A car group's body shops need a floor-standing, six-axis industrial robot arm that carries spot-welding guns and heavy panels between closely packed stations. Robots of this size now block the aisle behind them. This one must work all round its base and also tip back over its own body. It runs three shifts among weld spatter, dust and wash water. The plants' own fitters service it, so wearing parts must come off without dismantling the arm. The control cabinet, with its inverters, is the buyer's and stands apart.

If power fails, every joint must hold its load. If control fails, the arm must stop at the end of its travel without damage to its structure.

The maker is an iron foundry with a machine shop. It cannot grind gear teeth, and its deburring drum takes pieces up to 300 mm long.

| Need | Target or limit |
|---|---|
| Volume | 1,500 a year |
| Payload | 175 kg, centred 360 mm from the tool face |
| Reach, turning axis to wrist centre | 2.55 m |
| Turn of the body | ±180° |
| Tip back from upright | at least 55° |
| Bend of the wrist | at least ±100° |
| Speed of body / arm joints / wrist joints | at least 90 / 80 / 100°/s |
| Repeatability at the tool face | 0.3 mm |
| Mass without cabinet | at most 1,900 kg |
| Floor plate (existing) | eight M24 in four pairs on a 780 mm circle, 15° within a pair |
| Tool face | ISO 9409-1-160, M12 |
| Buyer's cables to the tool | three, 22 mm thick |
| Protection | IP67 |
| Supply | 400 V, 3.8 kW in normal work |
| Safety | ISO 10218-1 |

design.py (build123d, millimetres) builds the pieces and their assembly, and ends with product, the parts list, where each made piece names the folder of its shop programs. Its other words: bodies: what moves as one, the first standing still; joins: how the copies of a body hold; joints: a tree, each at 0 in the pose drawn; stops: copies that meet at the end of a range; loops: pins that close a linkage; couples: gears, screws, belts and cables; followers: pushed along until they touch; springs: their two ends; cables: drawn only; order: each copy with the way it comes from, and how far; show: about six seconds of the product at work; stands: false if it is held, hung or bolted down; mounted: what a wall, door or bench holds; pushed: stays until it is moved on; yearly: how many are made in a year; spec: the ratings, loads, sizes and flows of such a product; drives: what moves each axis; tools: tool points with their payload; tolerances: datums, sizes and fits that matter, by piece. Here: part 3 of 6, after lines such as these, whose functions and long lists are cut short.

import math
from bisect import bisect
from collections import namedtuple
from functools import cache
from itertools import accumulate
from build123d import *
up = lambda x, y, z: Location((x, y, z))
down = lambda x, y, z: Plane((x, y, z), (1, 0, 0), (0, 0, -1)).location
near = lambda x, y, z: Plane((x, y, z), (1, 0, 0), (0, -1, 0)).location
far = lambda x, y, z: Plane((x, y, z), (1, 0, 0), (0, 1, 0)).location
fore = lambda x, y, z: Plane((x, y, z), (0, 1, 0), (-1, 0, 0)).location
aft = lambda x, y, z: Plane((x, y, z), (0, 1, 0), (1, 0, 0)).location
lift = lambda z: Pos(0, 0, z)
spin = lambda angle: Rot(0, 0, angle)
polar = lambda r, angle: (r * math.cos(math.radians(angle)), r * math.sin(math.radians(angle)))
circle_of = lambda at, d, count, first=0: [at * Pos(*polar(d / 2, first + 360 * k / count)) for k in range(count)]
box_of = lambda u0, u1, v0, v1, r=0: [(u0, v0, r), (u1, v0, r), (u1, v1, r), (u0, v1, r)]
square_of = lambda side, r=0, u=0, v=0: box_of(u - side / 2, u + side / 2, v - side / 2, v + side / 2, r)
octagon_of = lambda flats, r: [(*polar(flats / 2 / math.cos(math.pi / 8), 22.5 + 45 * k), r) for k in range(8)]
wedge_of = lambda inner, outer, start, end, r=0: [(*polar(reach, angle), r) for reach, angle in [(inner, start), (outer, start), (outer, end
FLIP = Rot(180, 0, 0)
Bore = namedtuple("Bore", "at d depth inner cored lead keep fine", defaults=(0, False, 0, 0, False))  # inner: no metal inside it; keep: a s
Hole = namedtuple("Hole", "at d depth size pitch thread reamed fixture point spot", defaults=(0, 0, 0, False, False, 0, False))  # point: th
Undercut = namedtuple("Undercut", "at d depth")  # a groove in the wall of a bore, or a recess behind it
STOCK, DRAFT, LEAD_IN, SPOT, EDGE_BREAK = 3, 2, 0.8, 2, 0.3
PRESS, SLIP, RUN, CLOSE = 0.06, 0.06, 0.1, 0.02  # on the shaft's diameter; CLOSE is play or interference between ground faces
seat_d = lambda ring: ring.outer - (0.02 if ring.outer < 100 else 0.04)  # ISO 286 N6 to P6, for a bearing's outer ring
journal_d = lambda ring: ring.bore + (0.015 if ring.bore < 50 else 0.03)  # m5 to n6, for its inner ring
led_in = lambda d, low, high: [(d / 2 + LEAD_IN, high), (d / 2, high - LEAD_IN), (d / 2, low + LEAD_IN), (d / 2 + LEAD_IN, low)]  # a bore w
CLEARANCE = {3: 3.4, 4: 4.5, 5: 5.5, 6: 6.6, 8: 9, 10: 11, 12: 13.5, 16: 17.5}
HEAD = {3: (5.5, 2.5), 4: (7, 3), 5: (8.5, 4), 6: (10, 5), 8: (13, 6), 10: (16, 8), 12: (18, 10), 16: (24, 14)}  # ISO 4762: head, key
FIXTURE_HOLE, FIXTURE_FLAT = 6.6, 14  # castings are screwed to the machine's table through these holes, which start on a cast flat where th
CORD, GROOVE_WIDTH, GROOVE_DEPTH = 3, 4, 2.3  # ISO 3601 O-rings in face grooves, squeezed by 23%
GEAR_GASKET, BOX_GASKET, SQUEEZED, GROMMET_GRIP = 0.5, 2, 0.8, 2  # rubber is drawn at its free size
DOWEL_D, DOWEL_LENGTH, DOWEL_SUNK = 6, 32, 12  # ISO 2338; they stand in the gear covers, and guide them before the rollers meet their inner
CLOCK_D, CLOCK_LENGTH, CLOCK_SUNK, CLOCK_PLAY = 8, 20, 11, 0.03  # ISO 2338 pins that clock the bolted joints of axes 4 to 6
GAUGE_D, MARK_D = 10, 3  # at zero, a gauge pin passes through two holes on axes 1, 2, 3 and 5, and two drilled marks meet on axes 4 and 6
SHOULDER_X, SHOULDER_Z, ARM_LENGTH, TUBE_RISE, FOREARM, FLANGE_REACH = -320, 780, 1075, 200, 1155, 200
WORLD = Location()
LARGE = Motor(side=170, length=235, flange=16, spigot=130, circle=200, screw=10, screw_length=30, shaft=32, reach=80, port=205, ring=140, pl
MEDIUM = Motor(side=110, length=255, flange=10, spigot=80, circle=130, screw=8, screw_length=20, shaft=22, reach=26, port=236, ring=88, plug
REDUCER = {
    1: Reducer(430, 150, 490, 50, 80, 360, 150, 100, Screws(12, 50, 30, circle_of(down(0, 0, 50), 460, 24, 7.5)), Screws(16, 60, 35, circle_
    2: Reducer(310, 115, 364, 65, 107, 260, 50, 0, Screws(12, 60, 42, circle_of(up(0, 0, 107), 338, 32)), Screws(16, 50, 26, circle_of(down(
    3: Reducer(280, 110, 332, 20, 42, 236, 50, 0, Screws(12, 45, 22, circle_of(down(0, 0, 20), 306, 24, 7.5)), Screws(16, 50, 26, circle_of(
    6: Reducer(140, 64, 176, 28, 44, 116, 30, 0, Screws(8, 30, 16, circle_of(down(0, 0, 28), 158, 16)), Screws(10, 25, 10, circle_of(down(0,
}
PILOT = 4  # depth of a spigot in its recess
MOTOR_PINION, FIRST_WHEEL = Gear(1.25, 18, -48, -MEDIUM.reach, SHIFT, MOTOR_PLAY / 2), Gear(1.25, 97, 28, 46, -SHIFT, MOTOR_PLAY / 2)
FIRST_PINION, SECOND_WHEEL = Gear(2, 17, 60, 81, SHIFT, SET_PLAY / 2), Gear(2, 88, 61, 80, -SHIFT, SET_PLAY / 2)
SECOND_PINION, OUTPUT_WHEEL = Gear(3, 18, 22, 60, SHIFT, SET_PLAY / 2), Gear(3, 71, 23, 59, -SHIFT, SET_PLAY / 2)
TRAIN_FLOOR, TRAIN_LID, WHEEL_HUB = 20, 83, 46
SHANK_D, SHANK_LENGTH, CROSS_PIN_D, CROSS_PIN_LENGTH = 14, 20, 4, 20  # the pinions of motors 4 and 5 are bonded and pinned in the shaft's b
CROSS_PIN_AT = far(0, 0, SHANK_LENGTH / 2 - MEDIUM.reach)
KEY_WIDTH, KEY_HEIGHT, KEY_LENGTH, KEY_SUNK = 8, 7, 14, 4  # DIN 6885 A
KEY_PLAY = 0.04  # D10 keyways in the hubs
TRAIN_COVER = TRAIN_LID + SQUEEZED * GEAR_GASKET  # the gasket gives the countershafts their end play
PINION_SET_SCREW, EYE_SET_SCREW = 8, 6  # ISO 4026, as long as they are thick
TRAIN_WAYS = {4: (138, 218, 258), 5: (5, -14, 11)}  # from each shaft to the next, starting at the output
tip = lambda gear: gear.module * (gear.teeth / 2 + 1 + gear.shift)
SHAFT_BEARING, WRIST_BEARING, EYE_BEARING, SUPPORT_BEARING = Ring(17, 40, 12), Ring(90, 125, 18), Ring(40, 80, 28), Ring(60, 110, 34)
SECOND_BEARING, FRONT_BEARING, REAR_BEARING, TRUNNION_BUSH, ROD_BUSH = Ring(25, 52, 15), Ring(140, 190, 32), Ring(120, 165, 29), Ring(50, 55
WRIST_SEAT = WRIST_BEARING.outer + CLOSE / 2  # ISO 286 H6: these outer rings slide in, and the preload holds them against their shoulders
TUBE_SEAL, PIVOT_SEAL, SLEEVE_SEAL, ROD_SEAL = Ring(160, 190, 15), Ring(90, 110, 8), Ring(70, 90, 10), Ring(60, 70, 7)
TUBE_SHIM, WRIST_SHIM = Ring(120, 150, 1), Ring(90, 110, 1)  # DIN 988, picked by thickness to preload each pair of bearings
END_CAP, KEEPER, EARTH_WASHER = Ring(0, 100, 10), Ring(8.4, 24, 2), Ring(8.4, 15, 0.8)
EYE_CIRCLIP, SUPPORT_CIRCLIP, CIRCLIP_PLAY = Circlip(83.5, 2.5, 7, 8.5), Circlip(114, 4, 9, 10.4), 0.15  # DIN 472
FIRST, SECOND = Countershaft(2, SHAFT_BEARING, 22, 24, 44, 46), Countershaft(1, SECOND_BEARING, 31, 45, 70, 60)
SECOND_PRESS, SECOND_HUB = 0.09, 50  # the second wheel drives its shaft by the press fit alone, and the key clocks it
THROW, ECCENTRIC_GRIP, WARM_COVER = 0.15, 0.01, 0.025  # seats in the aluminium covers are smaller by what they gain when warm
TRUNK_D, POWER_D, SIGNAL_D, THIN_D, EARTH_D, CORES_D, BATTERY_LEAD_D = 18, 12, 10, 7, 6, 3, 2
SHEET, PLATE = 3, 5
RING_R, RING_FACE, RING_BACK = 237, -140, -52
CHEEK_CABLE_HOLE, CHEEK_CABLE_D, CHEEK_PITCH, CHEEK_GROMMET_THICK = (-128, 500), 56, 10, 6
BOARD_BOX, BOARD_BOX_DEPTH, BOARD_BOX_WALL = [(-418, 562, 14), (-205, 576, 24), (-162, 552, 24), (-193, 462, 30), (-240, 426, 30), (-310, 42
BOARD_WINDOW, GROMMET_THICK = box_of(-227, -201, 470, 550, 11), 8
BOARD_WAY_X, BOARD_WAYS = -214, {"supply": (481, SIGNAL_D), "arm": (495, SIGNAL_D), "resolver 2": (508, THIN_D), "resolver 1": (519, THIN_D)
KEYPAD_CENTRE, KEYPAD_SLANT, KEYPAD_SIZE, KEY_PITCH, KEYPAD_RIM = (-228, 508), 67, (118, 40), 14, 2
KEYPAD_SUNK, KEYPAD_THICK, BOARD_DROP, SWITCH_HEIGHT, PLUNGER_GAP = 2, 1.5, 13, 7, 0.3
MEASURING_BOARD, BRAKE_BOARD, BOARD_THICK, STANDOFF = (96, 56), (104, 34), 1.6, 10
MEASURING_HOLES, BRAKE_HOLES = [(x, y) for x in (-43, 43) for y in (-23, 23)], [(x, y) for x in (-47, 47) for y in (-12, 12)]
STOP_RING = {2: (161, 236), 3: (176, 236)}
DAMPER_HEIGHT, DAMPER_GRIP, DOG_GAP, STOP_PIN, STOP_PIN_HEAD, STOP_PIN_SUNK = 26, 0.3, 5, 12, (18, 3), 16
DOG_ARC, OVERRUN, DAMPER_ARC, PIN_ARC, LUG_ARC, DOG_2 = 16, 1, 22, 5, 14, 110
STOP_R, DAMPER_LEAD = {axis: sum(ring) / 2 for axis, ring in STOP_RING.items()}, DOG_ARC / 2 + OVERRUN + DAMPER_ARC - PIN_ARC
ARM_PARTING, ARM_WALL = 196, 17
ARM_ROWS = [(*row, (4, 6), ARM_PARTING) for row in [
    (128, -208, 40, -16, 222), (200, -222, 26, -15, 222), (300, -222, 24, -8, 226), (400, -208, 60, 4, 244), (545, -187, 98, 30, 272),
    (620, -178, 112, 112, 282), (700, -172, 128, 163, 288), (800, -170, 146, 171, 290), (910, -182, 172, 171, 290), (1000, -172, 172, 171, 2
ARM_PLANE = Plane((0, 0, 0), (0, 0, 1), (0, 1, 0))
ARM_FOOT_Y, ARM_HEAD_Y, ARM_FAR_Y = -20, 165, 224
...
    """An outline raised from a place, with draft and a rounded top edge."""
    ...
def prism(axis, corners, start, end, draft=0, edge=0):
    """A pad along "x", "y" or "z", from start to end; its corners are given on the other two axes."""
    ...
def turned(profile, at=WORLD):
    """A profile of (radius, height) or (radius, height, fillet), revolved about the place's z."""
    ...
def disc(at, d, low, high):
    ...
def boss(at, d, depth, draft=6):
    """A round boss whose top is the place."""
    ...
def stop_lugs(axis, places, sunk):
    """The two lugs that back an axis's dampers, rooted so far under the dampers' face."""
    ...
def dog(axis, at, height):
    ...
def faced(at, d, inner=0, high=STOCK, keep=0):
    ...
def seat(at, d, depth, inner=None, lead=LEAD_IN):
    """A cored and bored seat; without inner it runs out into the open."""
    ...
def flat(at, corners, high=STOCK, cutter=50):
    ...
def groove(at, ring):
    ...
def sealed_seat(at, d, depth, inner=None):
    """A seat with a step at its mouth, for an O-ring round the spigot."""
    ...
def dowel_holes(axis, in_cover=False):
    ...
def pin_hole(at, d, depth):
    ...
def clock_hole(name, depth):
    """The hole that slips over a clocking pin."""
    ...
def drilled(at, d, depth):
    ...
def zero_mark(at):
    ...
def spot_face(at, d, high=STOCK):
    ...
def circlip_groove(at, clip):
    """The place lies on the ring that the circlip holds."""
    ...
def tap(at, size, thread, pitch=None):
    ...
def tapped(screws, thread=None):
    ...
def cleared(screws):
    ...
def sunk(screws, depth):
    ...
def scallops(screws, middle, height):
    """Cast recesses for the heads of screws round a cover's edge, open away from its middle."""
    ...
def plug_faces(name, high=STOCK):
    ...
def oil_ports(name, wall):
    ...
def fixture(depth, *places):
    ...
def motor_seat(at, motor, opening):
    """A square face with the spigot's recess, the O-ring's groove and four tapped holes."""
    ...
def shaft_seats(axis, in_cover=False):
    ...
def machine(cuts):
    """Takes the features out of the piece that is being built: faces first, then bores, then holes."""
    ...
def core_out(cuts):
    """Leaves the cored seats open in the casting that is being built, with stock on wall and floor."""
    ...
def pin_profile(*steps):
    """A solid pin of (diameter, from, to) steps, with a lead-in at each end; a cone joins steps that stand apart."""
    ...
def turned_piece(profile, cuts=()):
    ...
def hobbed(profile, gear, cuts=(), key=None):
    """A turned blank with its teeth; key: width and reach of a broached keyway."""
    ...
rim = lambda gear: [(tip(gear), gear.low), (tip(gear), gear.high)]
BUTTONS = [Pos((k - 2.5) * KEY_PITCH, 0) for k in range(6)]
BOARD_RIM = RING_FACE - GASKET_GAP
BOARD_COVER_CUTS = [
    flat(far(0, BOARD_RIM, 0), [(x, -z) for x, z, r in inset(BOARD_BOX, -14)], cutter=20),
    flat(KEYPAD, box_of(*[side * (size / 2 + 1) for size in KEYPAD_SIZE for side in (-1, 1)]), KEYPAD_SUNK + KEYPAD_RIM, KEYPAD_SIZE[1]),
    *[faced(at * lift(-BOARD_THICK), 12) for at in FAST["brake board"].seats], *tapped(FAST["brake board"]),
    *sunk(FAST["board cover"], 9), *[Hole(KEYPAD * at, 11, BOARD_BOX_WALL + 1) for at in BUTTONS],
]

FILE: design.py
@cache
def board_cover_casting():
    with BuildPart() as cover:
        outside = prism("y", BOARD_BOX, BOARD_RIM + STOCK, RING_FACE - BOARD_BOX_DEPTH, DRAFT, 8)
        add(outside)
        with BuildSketch(Plane(KEYPAD).offset(-2)):
            SlotOverall(*[size + 14 for size in KEYPAD_SIZE])
        extrude(amount=2 + KEYPAD_SUNK + KEYPAD_RIM, taper=15)
        add(prism("y", inset(BOARD_BOX, BOARD_BOX_WALL), BOARD_RIM + STOCK, RING_FACE - BOARD_BOX_DEPTH + BOARD_BOX_WALL, DRAFT, 3), mode=Mode.SUBTRACT)
        add([boss(far(at.position.X, BOARD_RIM + STOCK, at.position.Z), 20, BOARD_BOX_DEPTH - 3, DRAFT) & outside for at in FAST["board cover"].seats])
        add([boss(at * lift(STOCK - BOARD_THICK), 7.5, 14, DRAFT) for at in FAST["brake board"].seats])
    return cover.part


def make_board_cover():
    with BuildPart() as cover:
        add(board_cover_casting())
        machine(BOARD_COVER_CUTS)
    return cover.part


def make_board_gasket():
    top = FAST["board cover"].seats[0].position
    with BuildPart() as gasket:
        with BuildSketch(Plane.XZ.offset(-RING_FACE)):
            add(outline(Plane.XY, BOARD_BOX))
            add(outline(Plane.XY, inset(BOARD_BOX, BOARD_BOX_WALL + 2)), mode=Mode.SUBTRACT)
            add(outline(Plane.XY, box_of(top.X - 5, top.X + 5, top.Z, top.Z + 31)))
            with Locations([(at.position.X, at.position.Z) for at in FAST["board cover"].seats]):
                Circle(11)
                Circle(CLEARANCE[6] / 2, mode=Mode.SUBTRACT)
        extrude(amount=BOX_GASKET)
    return gasket.part


def make_cheek_grommet():
    """Holds the four cables of motors 1 and 2. The grommets' slits, by which cables go in, are left out"""
    with BuildPart() as grommet:
        with BuildSketch():
            Circle((CHEEK_CABLE_D + GROMMET_GRIP) / 2)
            for u, d in [(CHEEK_PITCH, POWER_D), (-CHEEK_PITCH, THIN_D)]:
                with Locations((u, CHEEK_PITCH), (u, -CHEEK_PITCH)):
                    Circle(d / 2, mode=Mode.SUBTRACT)
        extrude(amount=CHEEK_GROMMET_THICK)
    return grommet.part


def make_board_grommet():
    """Plugs the window beside the measuring board, and grips each of the boards' five cables"""
    with BuildPart() as grommet:
        extrude(outline(Plane.XY, inset(BOARD_WINDOW, -GROMMET_GRIP)), GROMMET_THICK, taper=DRAFT)
        add([disc(Pos(BOARD_WAY_X, z), d, 0, GROMMET_THICK) for z, d in BOARD_WAYS.values()], mode=Mode.SUBTRACT)
    return grommet.part


def make_keypad():
    """A rubber mat whose six plungers reach the brake-release switches."""
    with BuildPart() as keypad:
        with BuildSketch():
            SlotOverall(*KEYPAD_SIZE)
        extrude(amount=KEYPAD_THICK, taper=5)
        add([boss(at * lift(KEYPAD_THICK + 2), 6, 2.5, 10) for at in BUTTONS])
        plunger = BOARD_DROP - SWITCH_HEIGHT - PLUNGER_GAP
        add([boss(at * down(0, 0, -plunger), 5, plunger + 0.5, DRAFT) for at in BUTTONS])
    return keypad.part


def board(size, holes):
    with BuildPart() as laminate:
        with BuildSketch():
            Rectangle(*size)
            with Locations(*holes):
                Circle(1.6, mode=Mode.SUBTRACT)
        extrude(amount=BOARD_THICK)
    return laminate.part


def make_measuring_board():
    return board(MEASURING_BOARD, MEASURING_HOLES)


def make_brake_board():
    return board(BRAKE_BOARD, BRAKE_HOLES)


STOP_PIN_NECK = DAMPER_HEIGHT - STOP_PIN_HEAD[1] - 1
STOP_PIN_PROFILE = pin_profile((STOP_PIN + PRESS / 2, -STOP_PIN_SUNK, STOP_PIN_NECK), (STOP_PIN_HEAD[0], STOP_PIN_NECK, DAMPER_HEIGHT - 1))


def make_stop_pin():
    """Only keeps its damper in place: the lug takes the blow."""
    return turned_piece(STOP_PIN_PROFILE)


DAMPER_OUTLINE = {axis: [(x - STOP_R[axis], y, r) for x, y, r in wedge_of(*ring, PIN_ARC - DAMPER_ARC, PIN_ARC, 4)] for axis, ring in STOP_RING.items()}
DAMPER_FACES = [side * lift(DAMPER_HEIGHT / 2) for side in (WORLD, FLIP)]  # either may lie up
DAMPER_HOLE = {2: STOP_PIN + 1, 3: STOP_PIN - DAMPER_GRIP}  # the hard block lies under its pin's head, the soft one also grips the shank
DAMPER_CUTS = {axis: [Hole(DAMPER_FACES[0], d, DAMPER_HEIGHT), *[Bore(at, STOP_PIN_HEAD[0] + 1, DAMPER_HEIGHT - STOP_PIN_NECK) for at in DAMPER_FACES]] for axis, d in DAMPER_HOLE.items()}


def damper(axis):
    """A wedge that is changed after an overrun."""
    with BuildPart() as block:
        extrude(outline(Plane.XY, DAMPER_OUTLINE[axis]), DAMPER_HEIGHT / 2, both=True)
        machine(DAMPER_CUTS[axis])
    return block.part


def make_shoulder_damper():
    """Acetal copolymer: it stops the arm in the short way that is left above the balancer's lifting lug."""
    return damper(2)


def make_damper():
    """Polyurethane of 74 Shore D, which may be crushed by half."""
    return damper(3)


# ---------------------------------------------------------------- Lower arm

ARM_STRIP_HOLES = [(x, 22, 556) for x in (-132, 16)] + [(x, -22, 245) for x in (-148, -4)]
SUPPORT_FACE, EYE_PIN_FACE, SPACER_FACE = far(0, ARM_FAR_Y - SUPPORT_SUNK, 0), far(EYE_X, EYE_PIN_NECK, EYE_Z), far(EYE_X, EYE_BOSS_Y - SPACER_SUNK, EYE_Z)
# A straight driver reaches each screw of carrier 2 through the fork's far plate, or past it
ACCESS = [Hole(far(at.position.X, ARM_FAR_Y - 5, at.position.Z), ACCESS_D, 44) for at in FAST["carrier 2"].seats if not FOOT_OPEN[0] < math.degrees(math.atan2(at.position.Z, at.position.X)) % 360 < FOOT_OPEN[1]]
ARM_CUTS = [
    *[cut for at, r in [(CARRIER_2, REDUCER[2]), (CARRIER_3, REDUCER[3])] for cut in (
        faced(at * lift(PILOT), r.carrier + 44, r.carrier - 10), seat(at * lift(PILOT), r.carrier, PILOT, 0), groove(at, LARGE.ring))],
    faced(far(0, ARM_HEAD_Y + 26, ARM_LENGTH), 230, keep=160),
    faced(far(0, ARM_FAR_Y, 0), 160, 100), seat(far(0, ARM_FAR_Y, 0), seat_d(SUPPORT_BEARING), SUPPORT_SUNK + SUPPORT_BEARING.width, 90), circlip_groove(SUPPORT_FACE, SUPPORT_CIRCLIP),
    faced(EYE_PIN_FACE, EYE_PIN_HEAD + 4, EYE_PIN_D - 2 * STOCK, high=11), seat(EYE_PIN_FACE, EYE_PIN_D, 81), seat(near(EYE_X, -16, EYE_Z), EYE_BEARING.bore, 54, lead=0),
    Undercut(SPACER_FACE * FLIP, SPACER_D, SPACER_SUNK + 1),
    faced(DOG_2_AT * Pos(STOP_R[2], 0), 98), faced(KEEPER_AT, KEEPER.outer + 2, high=6), *tapped(FAST["keeper"]), *[pin_hole(at, STOP_PIN, STOP_PIN_SUNK) for at in DAMPERS_3],
    pin_hole(near(GAUGE_2[0], -22, GAUGE_2[1]), GAUGE_D, 14), Hole(far(GAUGE_3[0], 190, ARM_LENGTH + GAUGE_3[1]), GAUGE_D, 22, reamed=True),
    *ACCESS, *[spot_face(at, HEAD[16][0] + 2) for at in FAST["carrier 2"].seats], *cleared(FAST["carrier 2"]), *cleared(FAST["carrier 3"]),
    *[tap(near(*point), 12, 16) for point in ARM_BOSSES], *[tap(far(*point), 12, 14) for point in ARM_FAR_BOSSES], *[tap(near(*point), 8, 12) for point in ARM_STRIP_HOLES],
    *tapped(FAST["foot clamp"]), *[spot_face(at, HEAD[6][0] + 2) for at in FAST["head clamp"].seats], *cleared(FAST["head clamp"]._replace(grip=ARM_FAR_SCREWS[1] - HEAD_CLAMP_Y)),
    *fixture(60, near(-60, -20, 330), far(-60, 250, 330)), *fixture(150, near(-110, 150, 730), near(60, 150, 760)),
]


@cache
def lower_arm_casting():
    with BuildPart() as arm:
        add(body(ARM_ROWS, at=ARM_PLANE))
        add([boss(near(*point), 34, 36, 10) for point in ARM_BOSSES] + [boss(far(*point), 32, 24, 10) for point in ARM_FAR_BOSSES])
        add([boss(near(*ARM_BADGE), 76, 26, 10), prism("y", inset(ARM_STRIP, -3), 62, 22, 4), prism("y", inset(ARM_BAND, -2), 36, -22, 3)])
        add(disc(far(0, 0, ARM_LENGTH), 300, 150, 300), mode=Mode.SUBTRACT)
        add(turned(ARM_HEAD, far(0, 0, ARM_LENGTH) * spin(-90)))
        add(body(ARM_ROWS[:-2] + [(955, *ARM_ROWS[-2][1:])], ARM_WALL, at=ARM_PLANE), mode=Mode.SUBTRACT)
        add([pad(at * Pos(-STOP_R[3], 0, -27), wedge_of(STOP_RING[3][0] - 16, STOP_RING[3][1], -side * PIN_ARC, side * (PIN_ARC + LUG_ARC), 4), 27) for side, at in zip((-1, 1), DAMPERS_3)])
        add([*stop_lugs(3, DAMPERS_3, 6), pad(near(0, 190, ARM_LENGTH) * spin(DOG_3), HEAD_EAR, 20)])
        # The foot is a fork: one plate meets the reducer, the other the support bearing, and the balancer's eye lies between them.
        opening = prism("y", [(0, 0), polar(260, FOOT_OPEN[0]), polar(400, sum(FOOT_OPEN) / 2), polar(260, FOOT_OPEN[1])], 170, 230).cut(disc(far(0, 0, 0), FOOT_HUB_D, 170, 230))
        add([prism("y", ARM_FOOT, ARM_FOOT_Y + 26 + STOCK, -13), prism("y", ARM_FOOT, 176, ARM_FAR_Y - 5).cut(opening)])
        add([boss(CARRIER_2 * lift(PILOT + STOCK), 292, 26 + PILOT + 2 * STOCK, 3), boss(far(0, ARM_FAR_Y + STOCK, 0), 150, 12, 10)])
        add([boss(far(EYE_X, EYE_BOSS_Y, EYE_Z), 84, 32, 3), boss(near(EYE_X, 130, EYE_Z), 90, 48, 3)])
        add([disc(far(0, 0, 0), 96, 170, 230), disc(EYE_PIN_FACE, EYE_PIN_D - 2 * STOCK, 0, 20)], mode=Mode.SUBTRACT)
        add(dog(2, DOG_2_AT * lift(STOCK), 53))
        # Pads inside the back wall and the far wall carry the harness's clamps
        add([prism("y", FOOT_PAD, at.position.Y - CLAMP_PAD_WIDTH / 2, at.position.Y + CLAMP_PAD_WIDTH / 2) for at in FAST["foot clamp"].seats])
        add([pad(HEAD_CLAMP_AT * Pos(u, 0, -12), box_of(-CLAMP_PAD_WIDTH / 2, CLAMP_PAD_WIDTH / 2, -HEAD_CLAMP.width / 2, HEAD_CLAMP.width / 2, 4), 12) for u, v in HEAD_CLAMP.screws[::2]])
        add(disc(far(ARM_CABLE_HOLE[0], 0, ARM_CABLE_HOLE[1]), ARM_CABLE_D, 150, 205), mode=Mode.SUBTRACT)
        core_out(ARM_CUTS)
    return arm.part


def make_lower_arm():
    with BuildPart() as arm:
        add(lower_arm_casting())
        machine(ARM_CUTS)
    return arm.part


SUPPORT_SHOULDER = ARM_FAR_Y + 1 - SUPPORT_AT.position.Y  # the bearing slides on the shaft, since the reducer locates the arm
SUPPORT_PROFILE = pin_profile((SUPPORT_BEARING.bore - SLIP / 2, SUPPORT_SHOULDER - SUPPORT_SUNK - SUPPORT_BEARING.width - 3, SUPPORT_SHOULDER), (SUPPORT_D - 2, SUPPORT_SHOULDER, SUPPORT_SHOULDER),
                              (SUPPORT_D - CLOSE, SUPPORT_SHOULDER + 3, 0), (112, 0, SUPPORT_SCREWS.grip))
SUPPORT_CUTS = [*cleared(SUPPORT_SCREWS), tap(lift(SUPPORT_SCREWS.grip), 16, 28)]  # the thread is for a puller
EYE_SHOULDER, EYE_PIN_FIT, EYE_PIN_NOSE = TRUNNION[1] + EYE_BEARING.width / 2, EYE_PIN_D + CLOSE, EYE_BEARING.bore - CLOSE  # 45 kN draws the pin out
EYE_PIN_PROFILE = pin_profile((EYE_PIN_NOSE, -12, 44), (journal_d(EYE_BEARING), 46, EYE_SHOULDER), (SPACER_D, EYE_SHOULDER, 126),
                              (EYE_PIN_FIT, 130, EYE_PIN_NECK + HEAD_GAP), (EYE_PIN_HEAD, EYE_PIN_NECK + HEAD_GAP, EYE_PIN_END))
EYE_PIN_CUTS = [tap(lift(EYE_PIN_END), 16, 28)]
SPACER_LENGTH = EYE_SHOULDER - EYE_BEARING.width - EYE_BOSS_Y + SPACER_SUNK
SPACER_PROFILE = [*pin_profile((SPACER_D - 2 * RUN, 0, SPACER_LENGTH))[1:3], (SPACER_D / 2 - RUN, SPACER_LENGTH), *led_in(EYE_BEARING.bore + 4 * RUN, 0, SPACER_LENGTH)[:2], (EYE_BEARING.bore / 2 + 2 * RUN, 0)]


def make_support_shaft():
    return turned_piece(SUPPORT_PROFILE, SUPPORT_CUTS)


def make_eye_spacer():
    return turned_piece(SPACER_PROFILE)


def make_eye_pin():
    return turned_piece(EYE_PIN_PROFILE, EYE_PIN_CUTS)


# ---------------------------------------------------------------- Balancer

TRUNNIONS = [near(0, -TRUNNION_FACE, 0), far(0, TRUNNION_FACE, 0)]
SHELL_CUTS = [
    faced(aft(SHELL_END, 0, 0), 350, SHELL_BORE - 10), seat(aft(SHELL_END, 0, 0), SHELL_BORE + 2 * STOCK, PILOT + 1, SHELL_BORE),
    faced(fore(SHELL_NOSE, 0, 0), 172, 90), seat(fore(SHELL_NOSE, 0, 0), 100, 28),
    *[faced(at, 94, high=2 * BRACKET_HALF, keep=TRUNNION_BUSH.bore - SLIP) for at in TRUNNIONS],
    *tapped(FAST["end plate"]), *tapped(FAST["guide"]), Hole(near(-105, -9, 168), 16, 19), *[tap(at * lift(2 * BRACKET_HALF), 16, 20) for at in TRUNNIONS],
    *fixture(26, *[aft(SHELL_END - 12, y, 184) for y in (-20, 20)]),
]


@cache
def balancer_housing_casting():
    with BuildPart() as housing:
        add(turned(SHELL, aft(0, 0, 0) * spin(-90)))
        add(prism("x", octagon_of(SHELL_FLATS, 70), SHELL_END + STOCK, SHELL_END - 48, edge=8))
        add([prism("x", box_of(-34, 34, 150, 196, 14), SHELL_END - 36, SHELL_END - 12), prism("y", [(-145, 140), (-125, 186, 16), (-85, 186, 16), (-65, 140)], -9, 9)])
        add([boss(at * lift(STOCK), 84, 34, 20) for at in TRUNNIONS])
        add([disc(at, TRUNNION_BUSH.bore + 2 * STOCK, 0, 2 * BRACKET_HALF) for at in TRUNNIONS])
        add(turned([(0, SPRING_FLOOR), (SHELL_BORE / 2, SPRING_FLOOR, 4), (SHELL_BORE / 2, SHELL_END + 10), (0, SHELL_END + 10)], aft(0, 0, 0)), mode=Mode.SUBTRACT)
        add([disc(aft(SPRING_FLOOR, 0, 0), 2 * r, -k * SPRING_STEP, 0) for k, r in enumerate(FLOOR_STEPS, 1)], mode=Mode.SUBTRACT)
        core_out(SHELL_CUTS[2:])
    return housing.part


def make_balancer_housing():
    with BuildPart() as housing:
        add(balancer_housing_casting())
        machine(SHELL_CUTS)
    return housing.part

END_PLATE_CUTS = [faced(down(0, 0, -PILOT), 290, 250), faced(FLIP, 350, high=PILOT + STOCK, keep=SHELL_BORE + 2 * STOCK - RUN), *cleared(END_PLATE_SCREWS),
                  tap(lift(60), JACK_THREAD, 66 - JACK_BOSS[1]), *fixture(18, *circle_of(lift(60), 70, 3, 90))]


@cache
def end_plate_casting():
    with BuildPart() as plate:
        add(prism("z", octagon_of(SHELL_FLATS, 70), -STOCK, END_PLATE_THICK, DRAFT, 4))
        add([turned(END_DOME), turned([(127, 0), (129, -PILOT - STOCK), (142, -PILOT - STOCK), (144, 0)])])
        add(turned([(0, -10), (88, -10), (80, 22, 6), (58, 28, 6), (52, 45, 5), (JACK_BOSS[0] / 2 + 2, 45, 3), (JACK_BOSS[0] / 2, JACK_BOSS[1], 3), (0, JACK_BOSS[1])]), mode=Mode.SUBTRACT)
    return plate.part


def make_end_plate():
    """A jack screw in its middle thread pushes the rod out to length, and holds the springs while the balancer is fitted. The holes in its dome vent the spring room."""
    with BuildPart() as plate:
        add(end_plate_casting())
        machine(END_PLATE_CUTS)
    return plate.part


ROD_ENDS = (EYE_NECK - 32, PISTON_SEAT + PISTON_TOP + LOCK_NUT_HEIGHT + 4)
EYE_LOCK = Pos(EYE_NECK - 16, 0)
ROD_PROFILE = pin_profile((ROD_THREAD, ROD_ENDS[0], EYE_NECK), (ROD_D - RUN, EYE_NECK, PISTON_SEAT + PISTON_HUB), (ROD_THREAD, PISTON_SEAT + PISTON_HUB, ROD_ENDS[1]))
EYE_OUTLINE = [(-EYE_R, -EYE_R, 52), (20, -EYE_R, 52), (EYE_NECK + STOCK, -30, 6), (EYE_NECK + STOCK, 30, 6), (20, EYE_R, 52), (-EYE_R, EYE_R, 52)]
EYE_CUTS = [flat(aft(EYE_NECK, 0, 0), box_of(-55, 55, -30, 30)), seat(lift(EYE_THICK / 2), 72, EYE_THICK + 1, lead=0),
            Bore(lift(EYE_THICK / 2), seat_d(EYE_BEARING), (EYE_THICK + EYE_BEARING.width) / 2, 72, lead=LEAD_IN), circlip_groove(lift(EYE_BEARING.width / 2), EYE_CIRCLIP),
            Bore(aft(EYE_NECK, 0, 0), RELIEF_D, RELIEF), tap(EYE_LOCK * lift(EYE_THICK / 2), EYE_SET_SCREW, 10), tap(aft(EYE_NECK - RELIEF, 0, 0), ROD_THREAD, 48 - RELIEF, 2)]


def make_balancer_rod():
    return turned_piece(ROD_PROFILE)


@cache
def rod_eye_casting():
    with BuildPart() as eye:
        add([prism("z", EYE_OUTLINE, 0, side * EYE_THICK / 2, DRAFT, 3) for side in (-1, 1)])
        add([boss(at, 62, EYE_THICK / 2, 3) for at in (WORLD, FLIP)], mode=Mode.SUBTRACT)
    return eye.part


def make_rod_eye():
    with BuildPart() as eye:
        add(rod_eye_casting())
        machine(EYE_CUTS)
    return eye.part


def make_piston():
    return turned_piece(PISTON)


def make_rod_guide():
    return turned_piece(GUIDE, cleared(GUIDE_SCREWS))


def coil_spring(wire, outer, **_):
    """A coil with closed and ground ends, drawn as the tube that it fills"""
    return turned_piece(box_of(outer / 2 - wire, outer / 2, 0, SPRING_LENGTH))


def make_outer_spring():
    return coil_spring(**OUTER_SPRING)


def make_middle_spring():
    return coil_spring(**MIDDLE_SPRING)


def make_inner_spring():
    return coil_spring(**INNER_SPRING)


BRACKET_CUTS = [
    flat(fore(BRACKET_X - TRUNNION[0], 0, 0), box_of(-115, 115, -28, 28), 5), flat(down(0, 0, -BRACKET_HALF), box_of(-80, 75, -110, 110), 5),
    Bore(down(0, 0, -BRACKET_HALF), TRUNNION_BUSH.outer, 2 * BRACKET_HALF + 1, lead=LEAD_IN), *sunk(BRACKET_SCREWS, 80),
]


@cache
def trunnion_bracket_casting():
    return prism("z", inset(BRACKET, -2), -BRACKET_HALF - STOCK, BRACKET_HALF, 1.5)


def make_trunnion_bracket():
    with BuildPart() as bracket:
        add(trunnion_bracket_casting())
        machine(BRACKET_CUTS)
    return bracket.part


# ---------------------------------------------------------------- Elbow, axes 3 and 4

DRUM_FACE = far(0, ARM_HEAD_Y - REDUCER[3].high, 0)
ELBOW_CUTS = [
    faced(DRUM_FACE, REDUCER[3].flange + 8, REDUCER[3].body - 10), *sealed_seat(DRUM_FACE, REDUCER[3].body, REDUCER[3].length - REDUCER[3].high + 1, 50),
    *motor_seat(MOTOR[3], LARGE, 56), *plug_faces("elbow"), *oil_ports("elbow", 25),
    faced(fore(ELBOW_NOSE, 0, TUBE_RISE), 230, 180), seat(fore(ELBOW_NOSE, 0, TUBE_RISE), seat_d(FRONT_BEARING), FRONT_BEARING_X + FRONT_BEARING.width - ELBOW_NOSE, 136),
    Bore(fore(FRONT_BEARING_X + FRONT_BEARING.width, 0, TUBE_RISE), 174, 2, 136),
    *motor_seat(MOTOR[4], MEDIUM, 36),
    flat(aft(CASE_X + TRAIN_LID, 0, 0), inset(GEAR_CASE, -10)),
    seat(TRAIN[4] * lift(TRAIN_FLOOR), seat_d(REAR_BEARING), REAR_BEARING.width, 136), Bore(TRAIN[4] * lift(TRAIN_FLOOR - REAR_BEARING.width), 152, 2, 136),
    *shaft_seats(4), *dowel_holes(4),
    *tapped(FAST["case 3"]), *tapped(FAST["cover 4"]), *tapped(FAST["saddle"]), *tapped(FAST["outlet"]), *tapped(FAST["splice box"]), *tapped(FAST["trunk clamp"]),
    pin_hole(DOG_3_AT * Pos(HEAD_GAUGE_R, 0), GAUGE_D, 14), zero_mark(far(ELBOW_NOSE + 5, BARREL[1][0], TUBE_RISE)),
    *[tap(aft(x, 0, TUBE_RISE) * spin(NOSE_HOLE_WAY) * aft(BARREL[1][0], 0, 0), 8, 9) for x in NOSE_HOLES],
    *[tap(up(x, y, TOP_BOSS_Z), 12, 18) for x, y in TOP_BOSSES], Hole(near(TOP_LUG_HOLE[0], -14, TOP_LUG_HOLE[1]), 18, 29),
    *fixture(45, near(-20, ELBOW_LUG_Y[0], -228), near(-104, ELBOW_LUG_Y[0], -190)), *fixture(170, fore(-151, 56, -196)), *fixture(24, fore(CASE_X + 8, *CASE_EAR_HOLE)),
]


@cache
def elbow_housing_casting():
    with BuildPart() as housing:
        add(turned([(0, DRUM_NEAR - STOCK), (DRUM_R, DRUM_NEAR - STOCK, 24), (DRUM_R, DRUM_FACE.position.Y + STOCK), (0, DRUM_FACE.position.Y + STOCK)], far(0, 0, 0)))
        add(prism("y", ELBOW_WEB, DRUM_NEAR + 12, 88))
        add(turned(BARREL, aft(0, 0, TUBE_RISE)))
        add(prism("x", GEAR_CASE, CASE_X + TRAIN_LID + STOCK, CASE_X - STOCK, edge=10))
        add([prism("y", ELBOW_LUG, *ELBOW_LUG_Y), prism("y", SIDE_PAD, -70, SIDE_PAD_Y, edge=5), prism("y", TOP_LUG, -14, 14)])
        add([boss(up(x, y, TOP_BOSS_Z) * spin(45), 28, 32) for x, y in TOP_BOSSES])
        add([dog(3, DOG_3_AT, 60), pad(DOG_3_AT * lift(-70), wedge_of(DRUM_R - 12, STOP_RING[3][1], -1.25 * DOG_ARC, 1.25 * DOG_ARC, 10), 32), prism("x", CASE_EAR, CASE_X + 8, CASE_X + 30)])
        add(disc(aft(0, 0, TUBE_RISE), 2 * BARREL[0][0], ELBOW_NOSE, CASE_X + TRAIN_LID), mode=Mode.SUBTRACT)
        add(prism("x", inset(GEAR_CASE, CASE_WALL), CASE_X + TRAIN_LID + STOCK, CASE_X + TRAIN_FLOOR, edge=3), mode=Mode.SUBTRACT)
        add([disc(MOTOR[3], 60, -40, 5), disc(MOTOR[4], 40, -30, 5), prism("x", CASE_POCKET, CASE_X + 26, CASE_X + 60)], mode=Mode.SUBTRACT)
        core_out(ELBOW_CUTS)
    return housing.part


def make_elbow_housing():
    with BuildPart() as housing:
        add(elbow_housing_casting())
        machine(ELBOW_CUTS)
    return housing.part


ELBOW_COVER_CUTS = [
    flat(fore(CASE_X + TRAIN_COVER, 0, 0), box_of(-280, 145, -410, 45)), *shaft_seats(4, in_cover=True), *dowel_holes(4, in_cover=True),
    seat(aft(CASE_BACK + 8, 0, TUBE_RISE), 76, 24, lead=0), Bore(aft(CASE_BACK + 8, 0, TUBE_RISE), SLEEVE_SEAL.outer, 19, 76, lead=LEAD_IN),
    *cleared(FAST["cover 4"]), *plug_faces("cover 4", SPOT), *oil_ports("cover 4", 14), Hole(aft(TAB_FACE, *CABLE_TAB_HOLE), TAB_HOLE, 27),
]


@cache
def elbow_cover_casting():
    rim_x = CASE_X + TRAIN_COVER - STOCK
    second = Location(SHAFTS[4][SECOND.place].position, TRAIN[4].orientation) * lift(TRAIN_LID + 6)
    with BuildPart() as room:  # ribs tie the two bearing posts to each other and to the walls
        add(prism("x", inset(GEAR_CASE, CASE_WALL + 2, 20), rim_x, CASE_BACK - COVER_BACK, 3, 12))
        add(prism("y", inset(COVER_SLOPE, -COVER_BACK), -300, 200), mode=Mode.SUBTRACT)
        add([boss(ECCENTRICS[4, s] * lift(TRAIN_COVER - STOCK) * FLIP, s.eccentric + 2 * POST_WALL, CASE_BACK - rim_x, 1.5) for s in (FIRST, SECOND)], mode=Mode.SUBTRACT)
        add([pad(second * spin(way), box_of(start, 220, -COVER_RIB / 2, COVER_RIB / 2), CASE_BACK - rim_x) for way, start in zip(TRAIN_WAYS[4], (0, -160))], mode=Mode.SUBTRACT)
    with BuildPart() as cover:
        add(prism("x", GEAR_CASE, rim_x, CASE_BACK, 3, 26))
        add([prism("x", CABLE_TAB, rim_x, TAB_FACE, DRAFT), boss(aft(CASE_BACK + 8, 0, TUBE_RISE), 120, 12, 20)])
        add([prism("y", COVER_SLOPE, -300, 200), room.part], mode=Mode.SUBTRACT)
        add([boss(ECCENTRICS[4, s] * lift(TRAIN_LID + 50), s.bearing.outer - 18, 54, 3) for s in (FIRST, SECOND)], mode=Mode.SUBTRACT)
        add(scallops(FAST["cover 4"], (CASE_X + TRAIN_LID + FAST["cover 4"].grip, -75, 215), 70), mode=Mode.SUBTRACT)
        add(boss(fore(CASE_BACK - 15, 0, TUBE_RISE), 68, 25, DRAFT), mode=Mode.SUBTRACT)
    return cover.part


def gear_gasket(axis, way, face, corners, wall):
    with BuildPart() as gasket:
        add(prism(way, corners, face, face + GEAR_GASKET))
        add(prism(way, inset(corners, wall + 1), face, face + GEAR_GASKET), mode=Mode.SUBTRACT)
        machine(cleared(FAST[f"cover {axis}"]) + [Hole(at * lift(1), CLEARANCE[DOWEL_D], 2) for at in DOWELS[axis]])
    return gasket.part


def make_elbow_gasket():
    return gear_gasket(4, "x", CASE_X + TRAIN_LID, GEAR_CASE, CASE_WALL)


def make_tab_grommet():
    return turned_piece([(TRUNK_D / 2, 0), (TRUNK_D / 2 + 0.3, -24), (TAB_HOLE / 2 + 0.8, -24), (TAB_HOLE / 2 + 1.1, 0), (TAB_HOLE / 2 + 4, 0), (TAB_HOLE / 2 + 3, 3), (TRUNK_D / 2 + 1, 3)])


def make_elbow_cover():
    """Closes the oil bath of axis 4."""
    with BuildPart() as cover:
        add(elbow_cover_casting())
        machine(ELBOW_COVER_CUTS)
    return cover.part


def shaft_profile(s, *steps):
    d, width = journal_d(s.bearing), s.bearing.width
    return pin_profile((d, TRAIN_FLOOR - width, TRAIN_FLOOR), (s.shoulder, TRAIN_FLOOR, TRAIN_FLOOR + 2), *steps, (s.shoulder, TRAIN_LID - 2, TRAIN_LID), (d, TRAIN_LID, TRAIN_LID + width))


key_at = lambda s: Plane((s.seat / 2 - KEY_SUNK, 0, s.key), (0, 0, 1), (1, 0, 0)).location
hub_keyway = lambda d: (KEY_WIDTH + KEY_PLAY, d / 2 + KEY_HEIGHT - KEY_SUNK + 0.3)
FIRST_SHAFT = shaft_profile(FIRST, (FIRST.seat + PRESS, FIRST_WHEEL.low - 1, FIRST_PINION.low), (2 * tip(FIRST_PINION), FIRST_PINION.low, FIRST_PINION.high))
SECOND_SHAFT = shaft_profile(SECOND, (2 * tip(SECOND_PINION), SECOND_PINION.low, SECOND_PINION.high), (SECOND.seat + SECOND_PRESS, SECOND_PINION.high, TRAIN_LID - 4), (SECOND.seat - 1.5, TRAIN_LID - 2, TRAIN_LID - 2))
FIRST_WHEEL_PROFILE = [*rim(FIRST_WHEEL), (WHEEL_HUB / 2, FIRST_WHEEL.high), (WHEEL_HUB / 2, FIRST_PINION.low), *led_in(FIRST.seat, FIRST_WHEEL.low, FIRST_PINION.low)]
SECOND_WHEEL_PROFILE = [(SECOND_HUB / 2, SECOND_PINION.high), (SECOND_HUB / 2, SECOND_WHEEL.low), *rim(SECOND_WHEEL), *led_in(SECOND.seat, SECOND_PINION.high, SECOND_WHEEL.high)]
SHANK_PROFILE = [(0, MOTOR_PINION.low), *rim(MOTOR_PINION), ((SHANK_D - CLOSE) / 2, MOTOR_PINION.high), *pin_profile((SHANK_D - CLOSE, MOTOR_PINION.high, MOTOR_PINION.high + SHANK_LENGTH))[3:]]
SHANK_CUTS = [Hole(CROSS_PIN_AT * lift(SHANK_D / 2 + 1), CROSS_PIN_D, SHANK_D + 2, reamed=True)]
TUBE_PILOT = journal_d(REAR_BEARING) + SLIP / 2
WHEEL_RING_STEP = [(SLEEVE_SEAL.bore / 2 + u, TRAIN_FLOOR + PILOT + v) for u, v in [(0, GROOVE_DEPTH), (GROOVE_WIDTH, GROOVE_DEPTH), (GROOVE_WIDTH, 0)]]
TUBE_WHEEL_PROFILE = [*WHEEL_RING_STEP, (TUBE_PILOT / 2, TRAIN_FLOOR + PILOT), (TUBE_PILOT / 2, TRAIN_FLOOR + TUBE_SHIM.width), (67, TRAIN_FLOOR + TUBE_SHIM.width), (67, OUTPUT_WHEEL.low),
                      *rim(OUTPUT_WHEEL), (58, OUTPUT_WHEEL.high), (58, 40), (SLEEVE_SEAL.bore / 2, 40)]
HUB_END = BOSS_HALF - PILOT - TRAIN_5_Y
TILT_WHEEL_PROFILE = [(12, HUB_END), (44, HUB_END), (journal_d(WRIST_BEARING) / 2, HUB_END + 1.5), (journal_d(WRIST_BEARING) / 2, TRAIN_FLOOR), (PIVOT_FLANGE / 2, TRAIN_FLOOR), (PIVOT_FLANGE / 2, OUTPUT_WHEEL.low),
                      *rim(OUTPUT_WHEEL), (END_CAP.outer / 2, OUTPUT_WHEEL.high), (END_CAP.outer / 2, HUB_END + TILT_WHEEL_SCREWS.grip), (12, HUB_END + TILT_WHEEL_SCREWS.grip)]


def pinion_shaft(profile, gear, key):
    with BuildPart() as shaft:
        add(hobbed(profile, gear))
        with BuildSketch(Plane(key)):
            SlotOverall(KEY_LENGTH, KEY_WIDTH)
        extrude(amount=KEY_HEIGHT, mode=Mode.SUBTRACT)
    return shaft.part


def make_shank_pinion():
    return hobbed(SHANK_PROFILE, MOTOR_PINION, SHANK_CUTS)


def make_first_shaft():
    return pinion_shaft(FIRST_SHAFT, FIRST_PINION, key_at(FIRST))


def make_second_shaft():
    return pinion_shaft(SECOND_SHAFT, SECOND_PINION, key_at(SECOND))


def make_first_wheel():
    return hobbed(FIRST_WHEEL_PROFILE, FIRST_WHEEL, key=hub_keyway(FIRST.seat))


def make_second_wheel():
    return hobbed(SECOND_WHEEL_PROFILE, SECOND_WHEEL, key=hub_keyway(SECOND.seat))


def eccentric_profile(s):
    r, bore, w = (s.eccentric + CLOSE) / 2, s.bearing.outer - 4 * THROW, s.bearing.width
    return [(r - 0.4, 0), (r, LEAD_IN), (r, w - LEAD_IN), (r - 0.4, w), (s.bearing.outer / 2 + 0.5, w), (bore / 2, w - LEAD_IN), (bore / 2, 0)]


def eccentric_mark(s):
    """Shows the ring's thick side."""
    return Hole(up(-(s.eccentric + s.bearing.outer) / 4, 0, s.bearing.width), 1.2, 1)


def eccentric(s):
    with BuildPart() as ring:
        revolve(outline(Plane.XZ, eccentric_profile(s)), Axis.Z)
        add(disc(Pos(THROW, 0), s.bearing.outer - ECCENTRIC_GRIP, 0, s.bearing.width), mode=Mode.SUBTRACT)
        machine([eccentric_mark(s)])
    return ring.part


def make_first_eccentric():
    return eccentric(FIRST)


def make_second_eccentric():
    return eccentric(SECOND)


TUBE_WHEEL_CLOCK, TILT_WHEEL_CLOCK = clock_hole("tube wheel", TUBE_WHEEL_SCREWS.grip + 0.5), clock_hole("tilt wheel", TILT_WHEEL_SCREWS.grip + 0.5)


def make_tube_wheel():
    return hobbed(TUBE_WHEEL_PROFILE, OUTPUT_WHEEL, [*cleared(TUBE_WHEEL_SCREWS), TUBE_WHEEL_CLOCK])


def make_tilt_wheel():
    return hobbed(TILT_WHEEL_PROFILE, OUTPUT_WHEEL, [*cleared(TILT_WHEEL_SCREWS), TILT_WHEEL_CLOCK])


def make_tube_sleeve():
    return turned_piece(SLEEVE_4)


# The tube's turned ends, as (radius, x); between them it stays as cast.
TUBE_FRONT = [(TUBE_SPIGOT / 2 - 1, TUBE_FACE - 6), (TUBE_SPIGOT / 2 - RUN, TUBE_FACE - 5), (TUBE_SPIGOT / 2 - RUN, TUBE_FACE), (NECK_R - EDGE_BREAK, TUBE_FACE), (NECK_R, TUBE_FACE + EDGE_BREAK), (NECK_R, TUBE_FACE + TUBE_FLANGE + 6)]
TUBE_REAR = [(TUBE_R + 5, ELBOW_NOSE - 3), (TUBE_SEAL.bore / 2, ELBOW_NOSE - 3), (TUBE_SEAL.bore / 2, FRONT_BEARING_X - 2), (TUBE_SEAL.bore / 2 - 1, FRONT_BEARING_X), (journal_d(FRONT_BEARING) / 2, FRONT_BEARING_X),
             (journal_d(FRONT_BEARING) / 2, FRONT_BEARING_X + FRONT_BEARING.width - 1), (65, FRONT_BEARING_X + FRONT_BEARING.width + 4), (65, 130), (journal_d(REAR_BEARING) / 2, 140), (journal_d(REAR_BEARING) / 2, TUBE_END - 1), (REAR_BEARING.bore / 2 - 1, TUBE_END)]
FLANGE_BACK = faced(aft(TUBE_FACE + TUBE_FLANGE, 0, 0), 2 * NECK_R + 10, keep=186)  # under the heads of the wrist's screws
FLANGE_EDGES = [(FLANGE_BACK.keep, TUBE_FACE + TUBE_FLANGE + STOCK), (2 * NECK_R, TUBE_FACE + TUBE_FLANGE)]  # diameter and x of the two broken edges on its back
on_tube = lambda name: moved(TUBE_ON_WRIST.inverse(), FAST[name])
TUBE_CUTS = [
    *[faced(at * lift(-GUARD_SHEET), 24) for at in on_tube("guard").seats], *tapped(on_tube("guard")), *cleared(on_tube("neck")), *tapped(on_tube("tube wheel")),
    pin_hole(aft(CASE_X, 0, 0) * CLOCK["tube wheel"], CLOCK_D, CLOCK_SUNK), clock_hole("neck", TUBE_FLANGE + 1), zero_mark(far(ELBOW_NOSE - 9, TUBE_R, 0)), tap(far(*TUBE_PAD, 0), 8, 12),
]


@cache
def arm_tube_casting():
    skin = [(83, TUBE_FACE - 6 - STOCK), (84, TUBE_FACE - STOCK - 1), (NECK_R + STOCK, TUBE_FACE - STOCK), (NECK_R + STOCK, TUBE_FACE + TUBE_FLANGE + STOCK), (TUBE_R, TUBE_FACE + TUBE_FLANGE + STOCK, 4),
            (TUBE_R, ELBOW_NOSE), (83, FRONT_BEARING_X + STOCK), (73, FRONT_BEARING_X + STOCK + 1), (73, -170), (68, -162), (68, 132), (63, 144), (63, TUBE_END + STOCK)]
    with BuildPart() as tube:
        add(turned(skin + TUBE_INSIDE, aft(0, 0, 0)))
        add([boss(at * lift(STOCK - GUARD_SHEET), 13, 36, 3) for at in on_tube("guard").seats])
        add(prism("y", square_of(TUBE_PAD_SIDE, 8, TUBE_PAD[0]), TUBE_R - 10, TUBE_PAD[1], DRAFT, 2))
        add([prism("y", TUBE_SLOT, -50, -100), prism("y", TUBE_WINDOW, 50, 100), prism("y", box_of(TUBE_FACE - 14, TUBE_FACE + TUBE_FLANGE + 12, -TUBE_NOTCH, TUBE_NOTCH), -84.5, -125)], mode=Mode.SUBTRACT)
    return tube.part


def make_arm_tube():
    with BuildPart() as tube:
        add(arm_tube_casting())
        add(turned([(0, TUBE_FRONT[0][1]), *TUBE_FRONT, (130, TUBE_FRONT[-1][1]), (130, TUBE_REAR[0][1]), *TUBE_REAR[1:], (0, TUBE_END)], aft(0, 0, 0)), mode=Mode.INTERSECT)
        machine([FLANGE_BACK, *TUBE_CUTS])
        add([turned([(d / 2 - 2 * EDGE_BREAK, EDGE_BREAK), (d / 2 + EDGE_BREAK, -2 * EDGE_BREAK), (d / 2 + EDGE_BREAK, EDGE_BREAK)], aft(x, 0, 0)) for d, x in FLANGE_EDGES], mode=Mode.SUBTRACT)
    return tube.part


def make_cable_guard():
    (top, foot), t = GUARD_Y, GUARD_SHEET
    half = [(foot, GUARD_HALF - t), (foot, GUARD_HALF), (top, GUARD_HALF, 4 * t)]
    section = [(top + t, GUARD_HALF - t, 3 * t), *half, *[(y, -z, *r) for y, z, *r in reversed(half)], (top + t, t - GUARD_HALF, 3 * t)]
    with BuildPart() as guard:
        extrude(outline(Plane.YZ.offset(GUARD_X[0]), section), GUARD_X[1] - GUARD_X[0])
        machine(cleared(on_tube("guard")))
    return guard.part


def make_cable_grip():
    """Sits in the guard and holds the four wrist cables, so that their twist stays in the tube"""
    with BuildPart() as grip:
        with BuildSketch():
            add(outline(Plane.XY, box_of(GUARD_Y[0] + GUARD_SHEET, 0, -20, 20)))
            Circle(TUBE_R - 1, mode=Mode.SUBTRACT)
            add(outline(Plane.XY, box_of(-107.5, 0, -7.5, 7.5, THIN_D / 2)), mode=Mode.SUBTRACT)
        extrude(amount=GROMMET_THICK)
    return grip.part

def make_cable_saddle():
    (front, step, back), (low, top), y = SADDLE_X, SADDLE_Z, SIDE_PAD_Y
    section = [(y, low), (y, top - PLATE, 2 * PLATE), (SADDLE_Y[1], top - PLATE), (SADDLE_Y[1], top), (y - PLATE, top, 3 * PLATE), (y - PLATE, low)]
    with BuildPart() as saddle:
        extrude(outline(Plane.YZ.offset(front), section), back - front)
        add(prism("z", box_of(front - 20, step, y - 20, SADDLE_Y[0], 10), low, top), mode=Mode.SUBTRACT)
        machine(cleared(FAST["saddle"]) + tapped(FAST["clamp"]))
    return saddle.part


def make_outlet_bracket():
    (front, back), y = OUTLET_X, ELBOW_LUG_Y[0]
    section = [(front, y), (back, y, 2 * SHEET), (back, OUTLET_Y), (back - SHEET, OUTLET_Y), (back - SHEET, y - SHEET, SHEET), (front, y - SHEET)]
    with BuildPart() as bracket:
        extrude(outline(Plane.XY.offset(OUTLET_Z[0]), section), OUTLET_Z[1] - OUTLET_Z[0])
        machine(cleared(FAST["outlet"]) + [Hole(aft(back, y, z), OUTLET_HOLE, SHEET) for y, z in OUTLET_HOLES])
    return bracket.part


# ---------------------------------------------------------------- Wrist, axes 5 and 6

LID_5_Y, COVER_5_Y, BEARING_5_Y = TRAIN_5_Y + TRAIN_LID, TRAIN_5_Y + TRAIN_COVER, TRAIN_5_Y + TRAIN_FLOOR
NECK_FLATS = [face(NECK_FIXTURE_X, side * NECK_FIXTURE_Y, z) for face, side in [(near, -1), (far, 1)] for z in (-NECK_FIXTURE_Z, NECK_FIXTURE_Z)]
WRIST_CUTS = [
    *[flat(near(0, COVER_Y, 0), [(x, side * z) for x, z in COVER_LAND], cutter=20) for side in (-1, 1)],
    *[cut for face, y in [(near, -BEARING_5_Y), (far, BEARING_5_Y)] for cut in (
        seat(face(0, y, 0), WRIST_SEAT, WRIST_BEARING.width, 100), seat(face(0, y, 0) * lift(-WRIST_BEARING.width), PIVOT_SEAL.outer, 11))],
    *motor_seat(MOTOR[5], MEDIUM, 36),
    flat(far(0, LID_5_Y, 0), inset(GEAR_CHEEK, -10)), *shaft_seats(5), *dowel_holes(5),
    faced(aft(NECK_X, 0, 0), 256, 150), seat(aft(NECK_X, 0, 0), TUBE_SPIGOT, 7, 150),
    *tapped(FAST["neck"]), *tapped(FAST["long cover"]), *tapped(FAST["cover 5"]), *tapped(FAST["coupler"]), *tapped(FAST["tray"]),
    pin_hole(TUBE_ON_WRIST * CLOCK["neck"], CLOCK_D, CLOCK_SUNK), Hole(near(GAUGE_5_X, COVER_Y, 0), GAUGE_D, 22, reamed=True),
    *fixture(2 * NECK_FIXTURE_Y + 1, *NECK_FLATS[:2]),
    *oil_ports("wrist", 15),  # to drain the motor's room
]


@cache
def wrist_housing_casting():
    motor_x = MOTOR[5].position.X
    with BuildPart() as housing:
        add(body(WRIST_ROWS, draft=0))
        add(disc(aft(0, 0, 0) * spin(90), 2 * NECK_R, 432, NECK_X + STOCK))
        with BuildSketch(Plane.XZ.offset(FORK_HALF)):
            with BuildLine():
                edge = [(row[0], row[2]) for row in laid(long_cover_rows(), 0, None, None, 0)]
                Spline(*edge)
                Spline(*[(x, -z) for x, z in edge])
                for x, z in (edge[0], edge[-1]):
                    Line((x, z), (x, -z))
            make_face()
        extrude(amount=-COVER_Y - FORK_HALF + STOCK)
        add(prism("y", [(FORK_END + 1, -99), (340, -99), (440, -48), (440, 48), (340, 99), (FORK_END + 1, 99)], -40, -FORK_HALF - 1))
        add(disc(near(0, 0, 0), 152, FORK_HALF + 1, BEARING_5_Y))
        add([prism("y", [(x, side * z) for x, z in FORK_RIB], -105, -160) & prism("z", FORK_RIB_SIDE, -100, 100) for side in (-1, 1)])
        add(prism("y", GEAR_CHEEK, LID_5_Y + STOCK, FORK_HALF, edge=10))
        add(prism("y", inset(GEAR_CHEEK, GEAR_CHEEK_WALL), LID_5_Y + STOCK, BEARING_5_Y, edge=2), mode=Mode.SUBTRACT)
        add([prism("y", square_of(MOTOR_POCKET, 20, motor_x), COVER_Y - 10, TRAIN_5_Y - STOCK), disc(MOTOR[5], 40, -30, 5)], mode=Mode.SUBTRACT)
        add([prism("x", box_of(-72, 92, -84, 84, 40), motor_x - 60, 372), prism("x", box_of(-75, 99, -89, 89, 70), 362, 442)], mode=Mode.SUBTRACT)
        add(disc(aft(0, 0, 0), TUBE_SPIGOT - 2 * STOCK, 390, NECK_X + 5), mode=Mode.SUBTRACT)
        add(prism("y", CABLE_GROOVE, COVER_Y - 10, -89), mode=Mode.SUBTRACT)
        add([disc(at, FIXTURE_FLAT, 0, 40) for at in NECK_FLATS], mode=Mode.SUBTRACT)
        core_out(WRIST_CUTS)
    return housing.part


def make_wrist_housing():
    with BuildPart() as housing:
        add(wrist_housing_casting())
        machine(WRIST_CUTS)
    return housing.part


LONG_COVER_WELLS = [Bore(near(x, COVER_Y - LONG_COVER_CROWN - STOCK, z), LONG_COVER_WELL, LONG_COVER_CROWN + STOCK - FAST["long cover"].grip) for x, z in LONG_COVER_POINTS]
# The heads of the screws that hold the casting lie in these recesses while its rim is milled
HEAD_RECESSES = [drilled(far(x, COVER_Y + STOCK, z), HEAD[6][0] + 2, STOCK + HEAD_ROOM) for x, z in LONG_COVER_POINTS]
LONG_COVER_CUTS = [flat(far(0, COVER_Y, 0), box_of(-165, NECK_X + 20, -120, 120)), Hole(near(*TAIL_HOLE, 0), 6, 20)]


def long_cover_rows():
    return [(x, -half, half, -depth - STOCK, depth + STOCK, n, 0) for x, half, depth, n in LONG_COVER]


@cache
def long_cover_casting():
    rows, at = long_cover_rows(), Plane(near(0, COVER_Y + STOCK, 0))
    with BuildPart() as room:
        add(body([(-112, -58, 58, -40, 40, 2.3, 0), *rows[3:-1], (NECK_X - 10, *rows[-1][1:])], COVER_WALL, (14, "dome"), (14, "dome"), side=1, at=at))
        add([boss(far(x, COVER_Y + STOCK + 2, z), LONG_COVER_WELL + 8, 70, DRAFT) for x, z in LONG_COVER_POINTS[1:]], mode=Mode.SUBTRACT)
    with BuildPart() as cover:
        add(body(rows, side=1, at=at))
        add(room.part, mode=Mode.SUBTRACT)
        for x, way in ((rows[0][0], 1), (rows[-1][0], -1)):  # draft on nose and tail
            add(prism("z", [(x, COVER_Y + STOCK + 1), (x + 4 * way, COVER_Y - 30), (x - 5 * way, COVER_Y - 30)], -60, 60), mode=Mode.SUBTRACT)
    return cover.part


def make_long_cover():
    with BuildPart() as cover:
        add(long_cover_casting())
        machine([*LONG_COVER_CUTS, *LONG_COVER_WELLS, *HEAD_RECESSES, *cleared(FAST["long cover"])])
    return cover.part


WRIST_COVER_CUTS = [flat(near(0, COVER_5_Y, 0), inset(GEAR_CHEEK, -10)), *shaft_seats(5, in_cover=True), *dowel_holes(5, in_cover=True), *cleared(FAST["cover 5"]), *plug_faces("cover 5", SPOT), *oil_ports("cover 5", GEAR_COVER_5_WALL)]
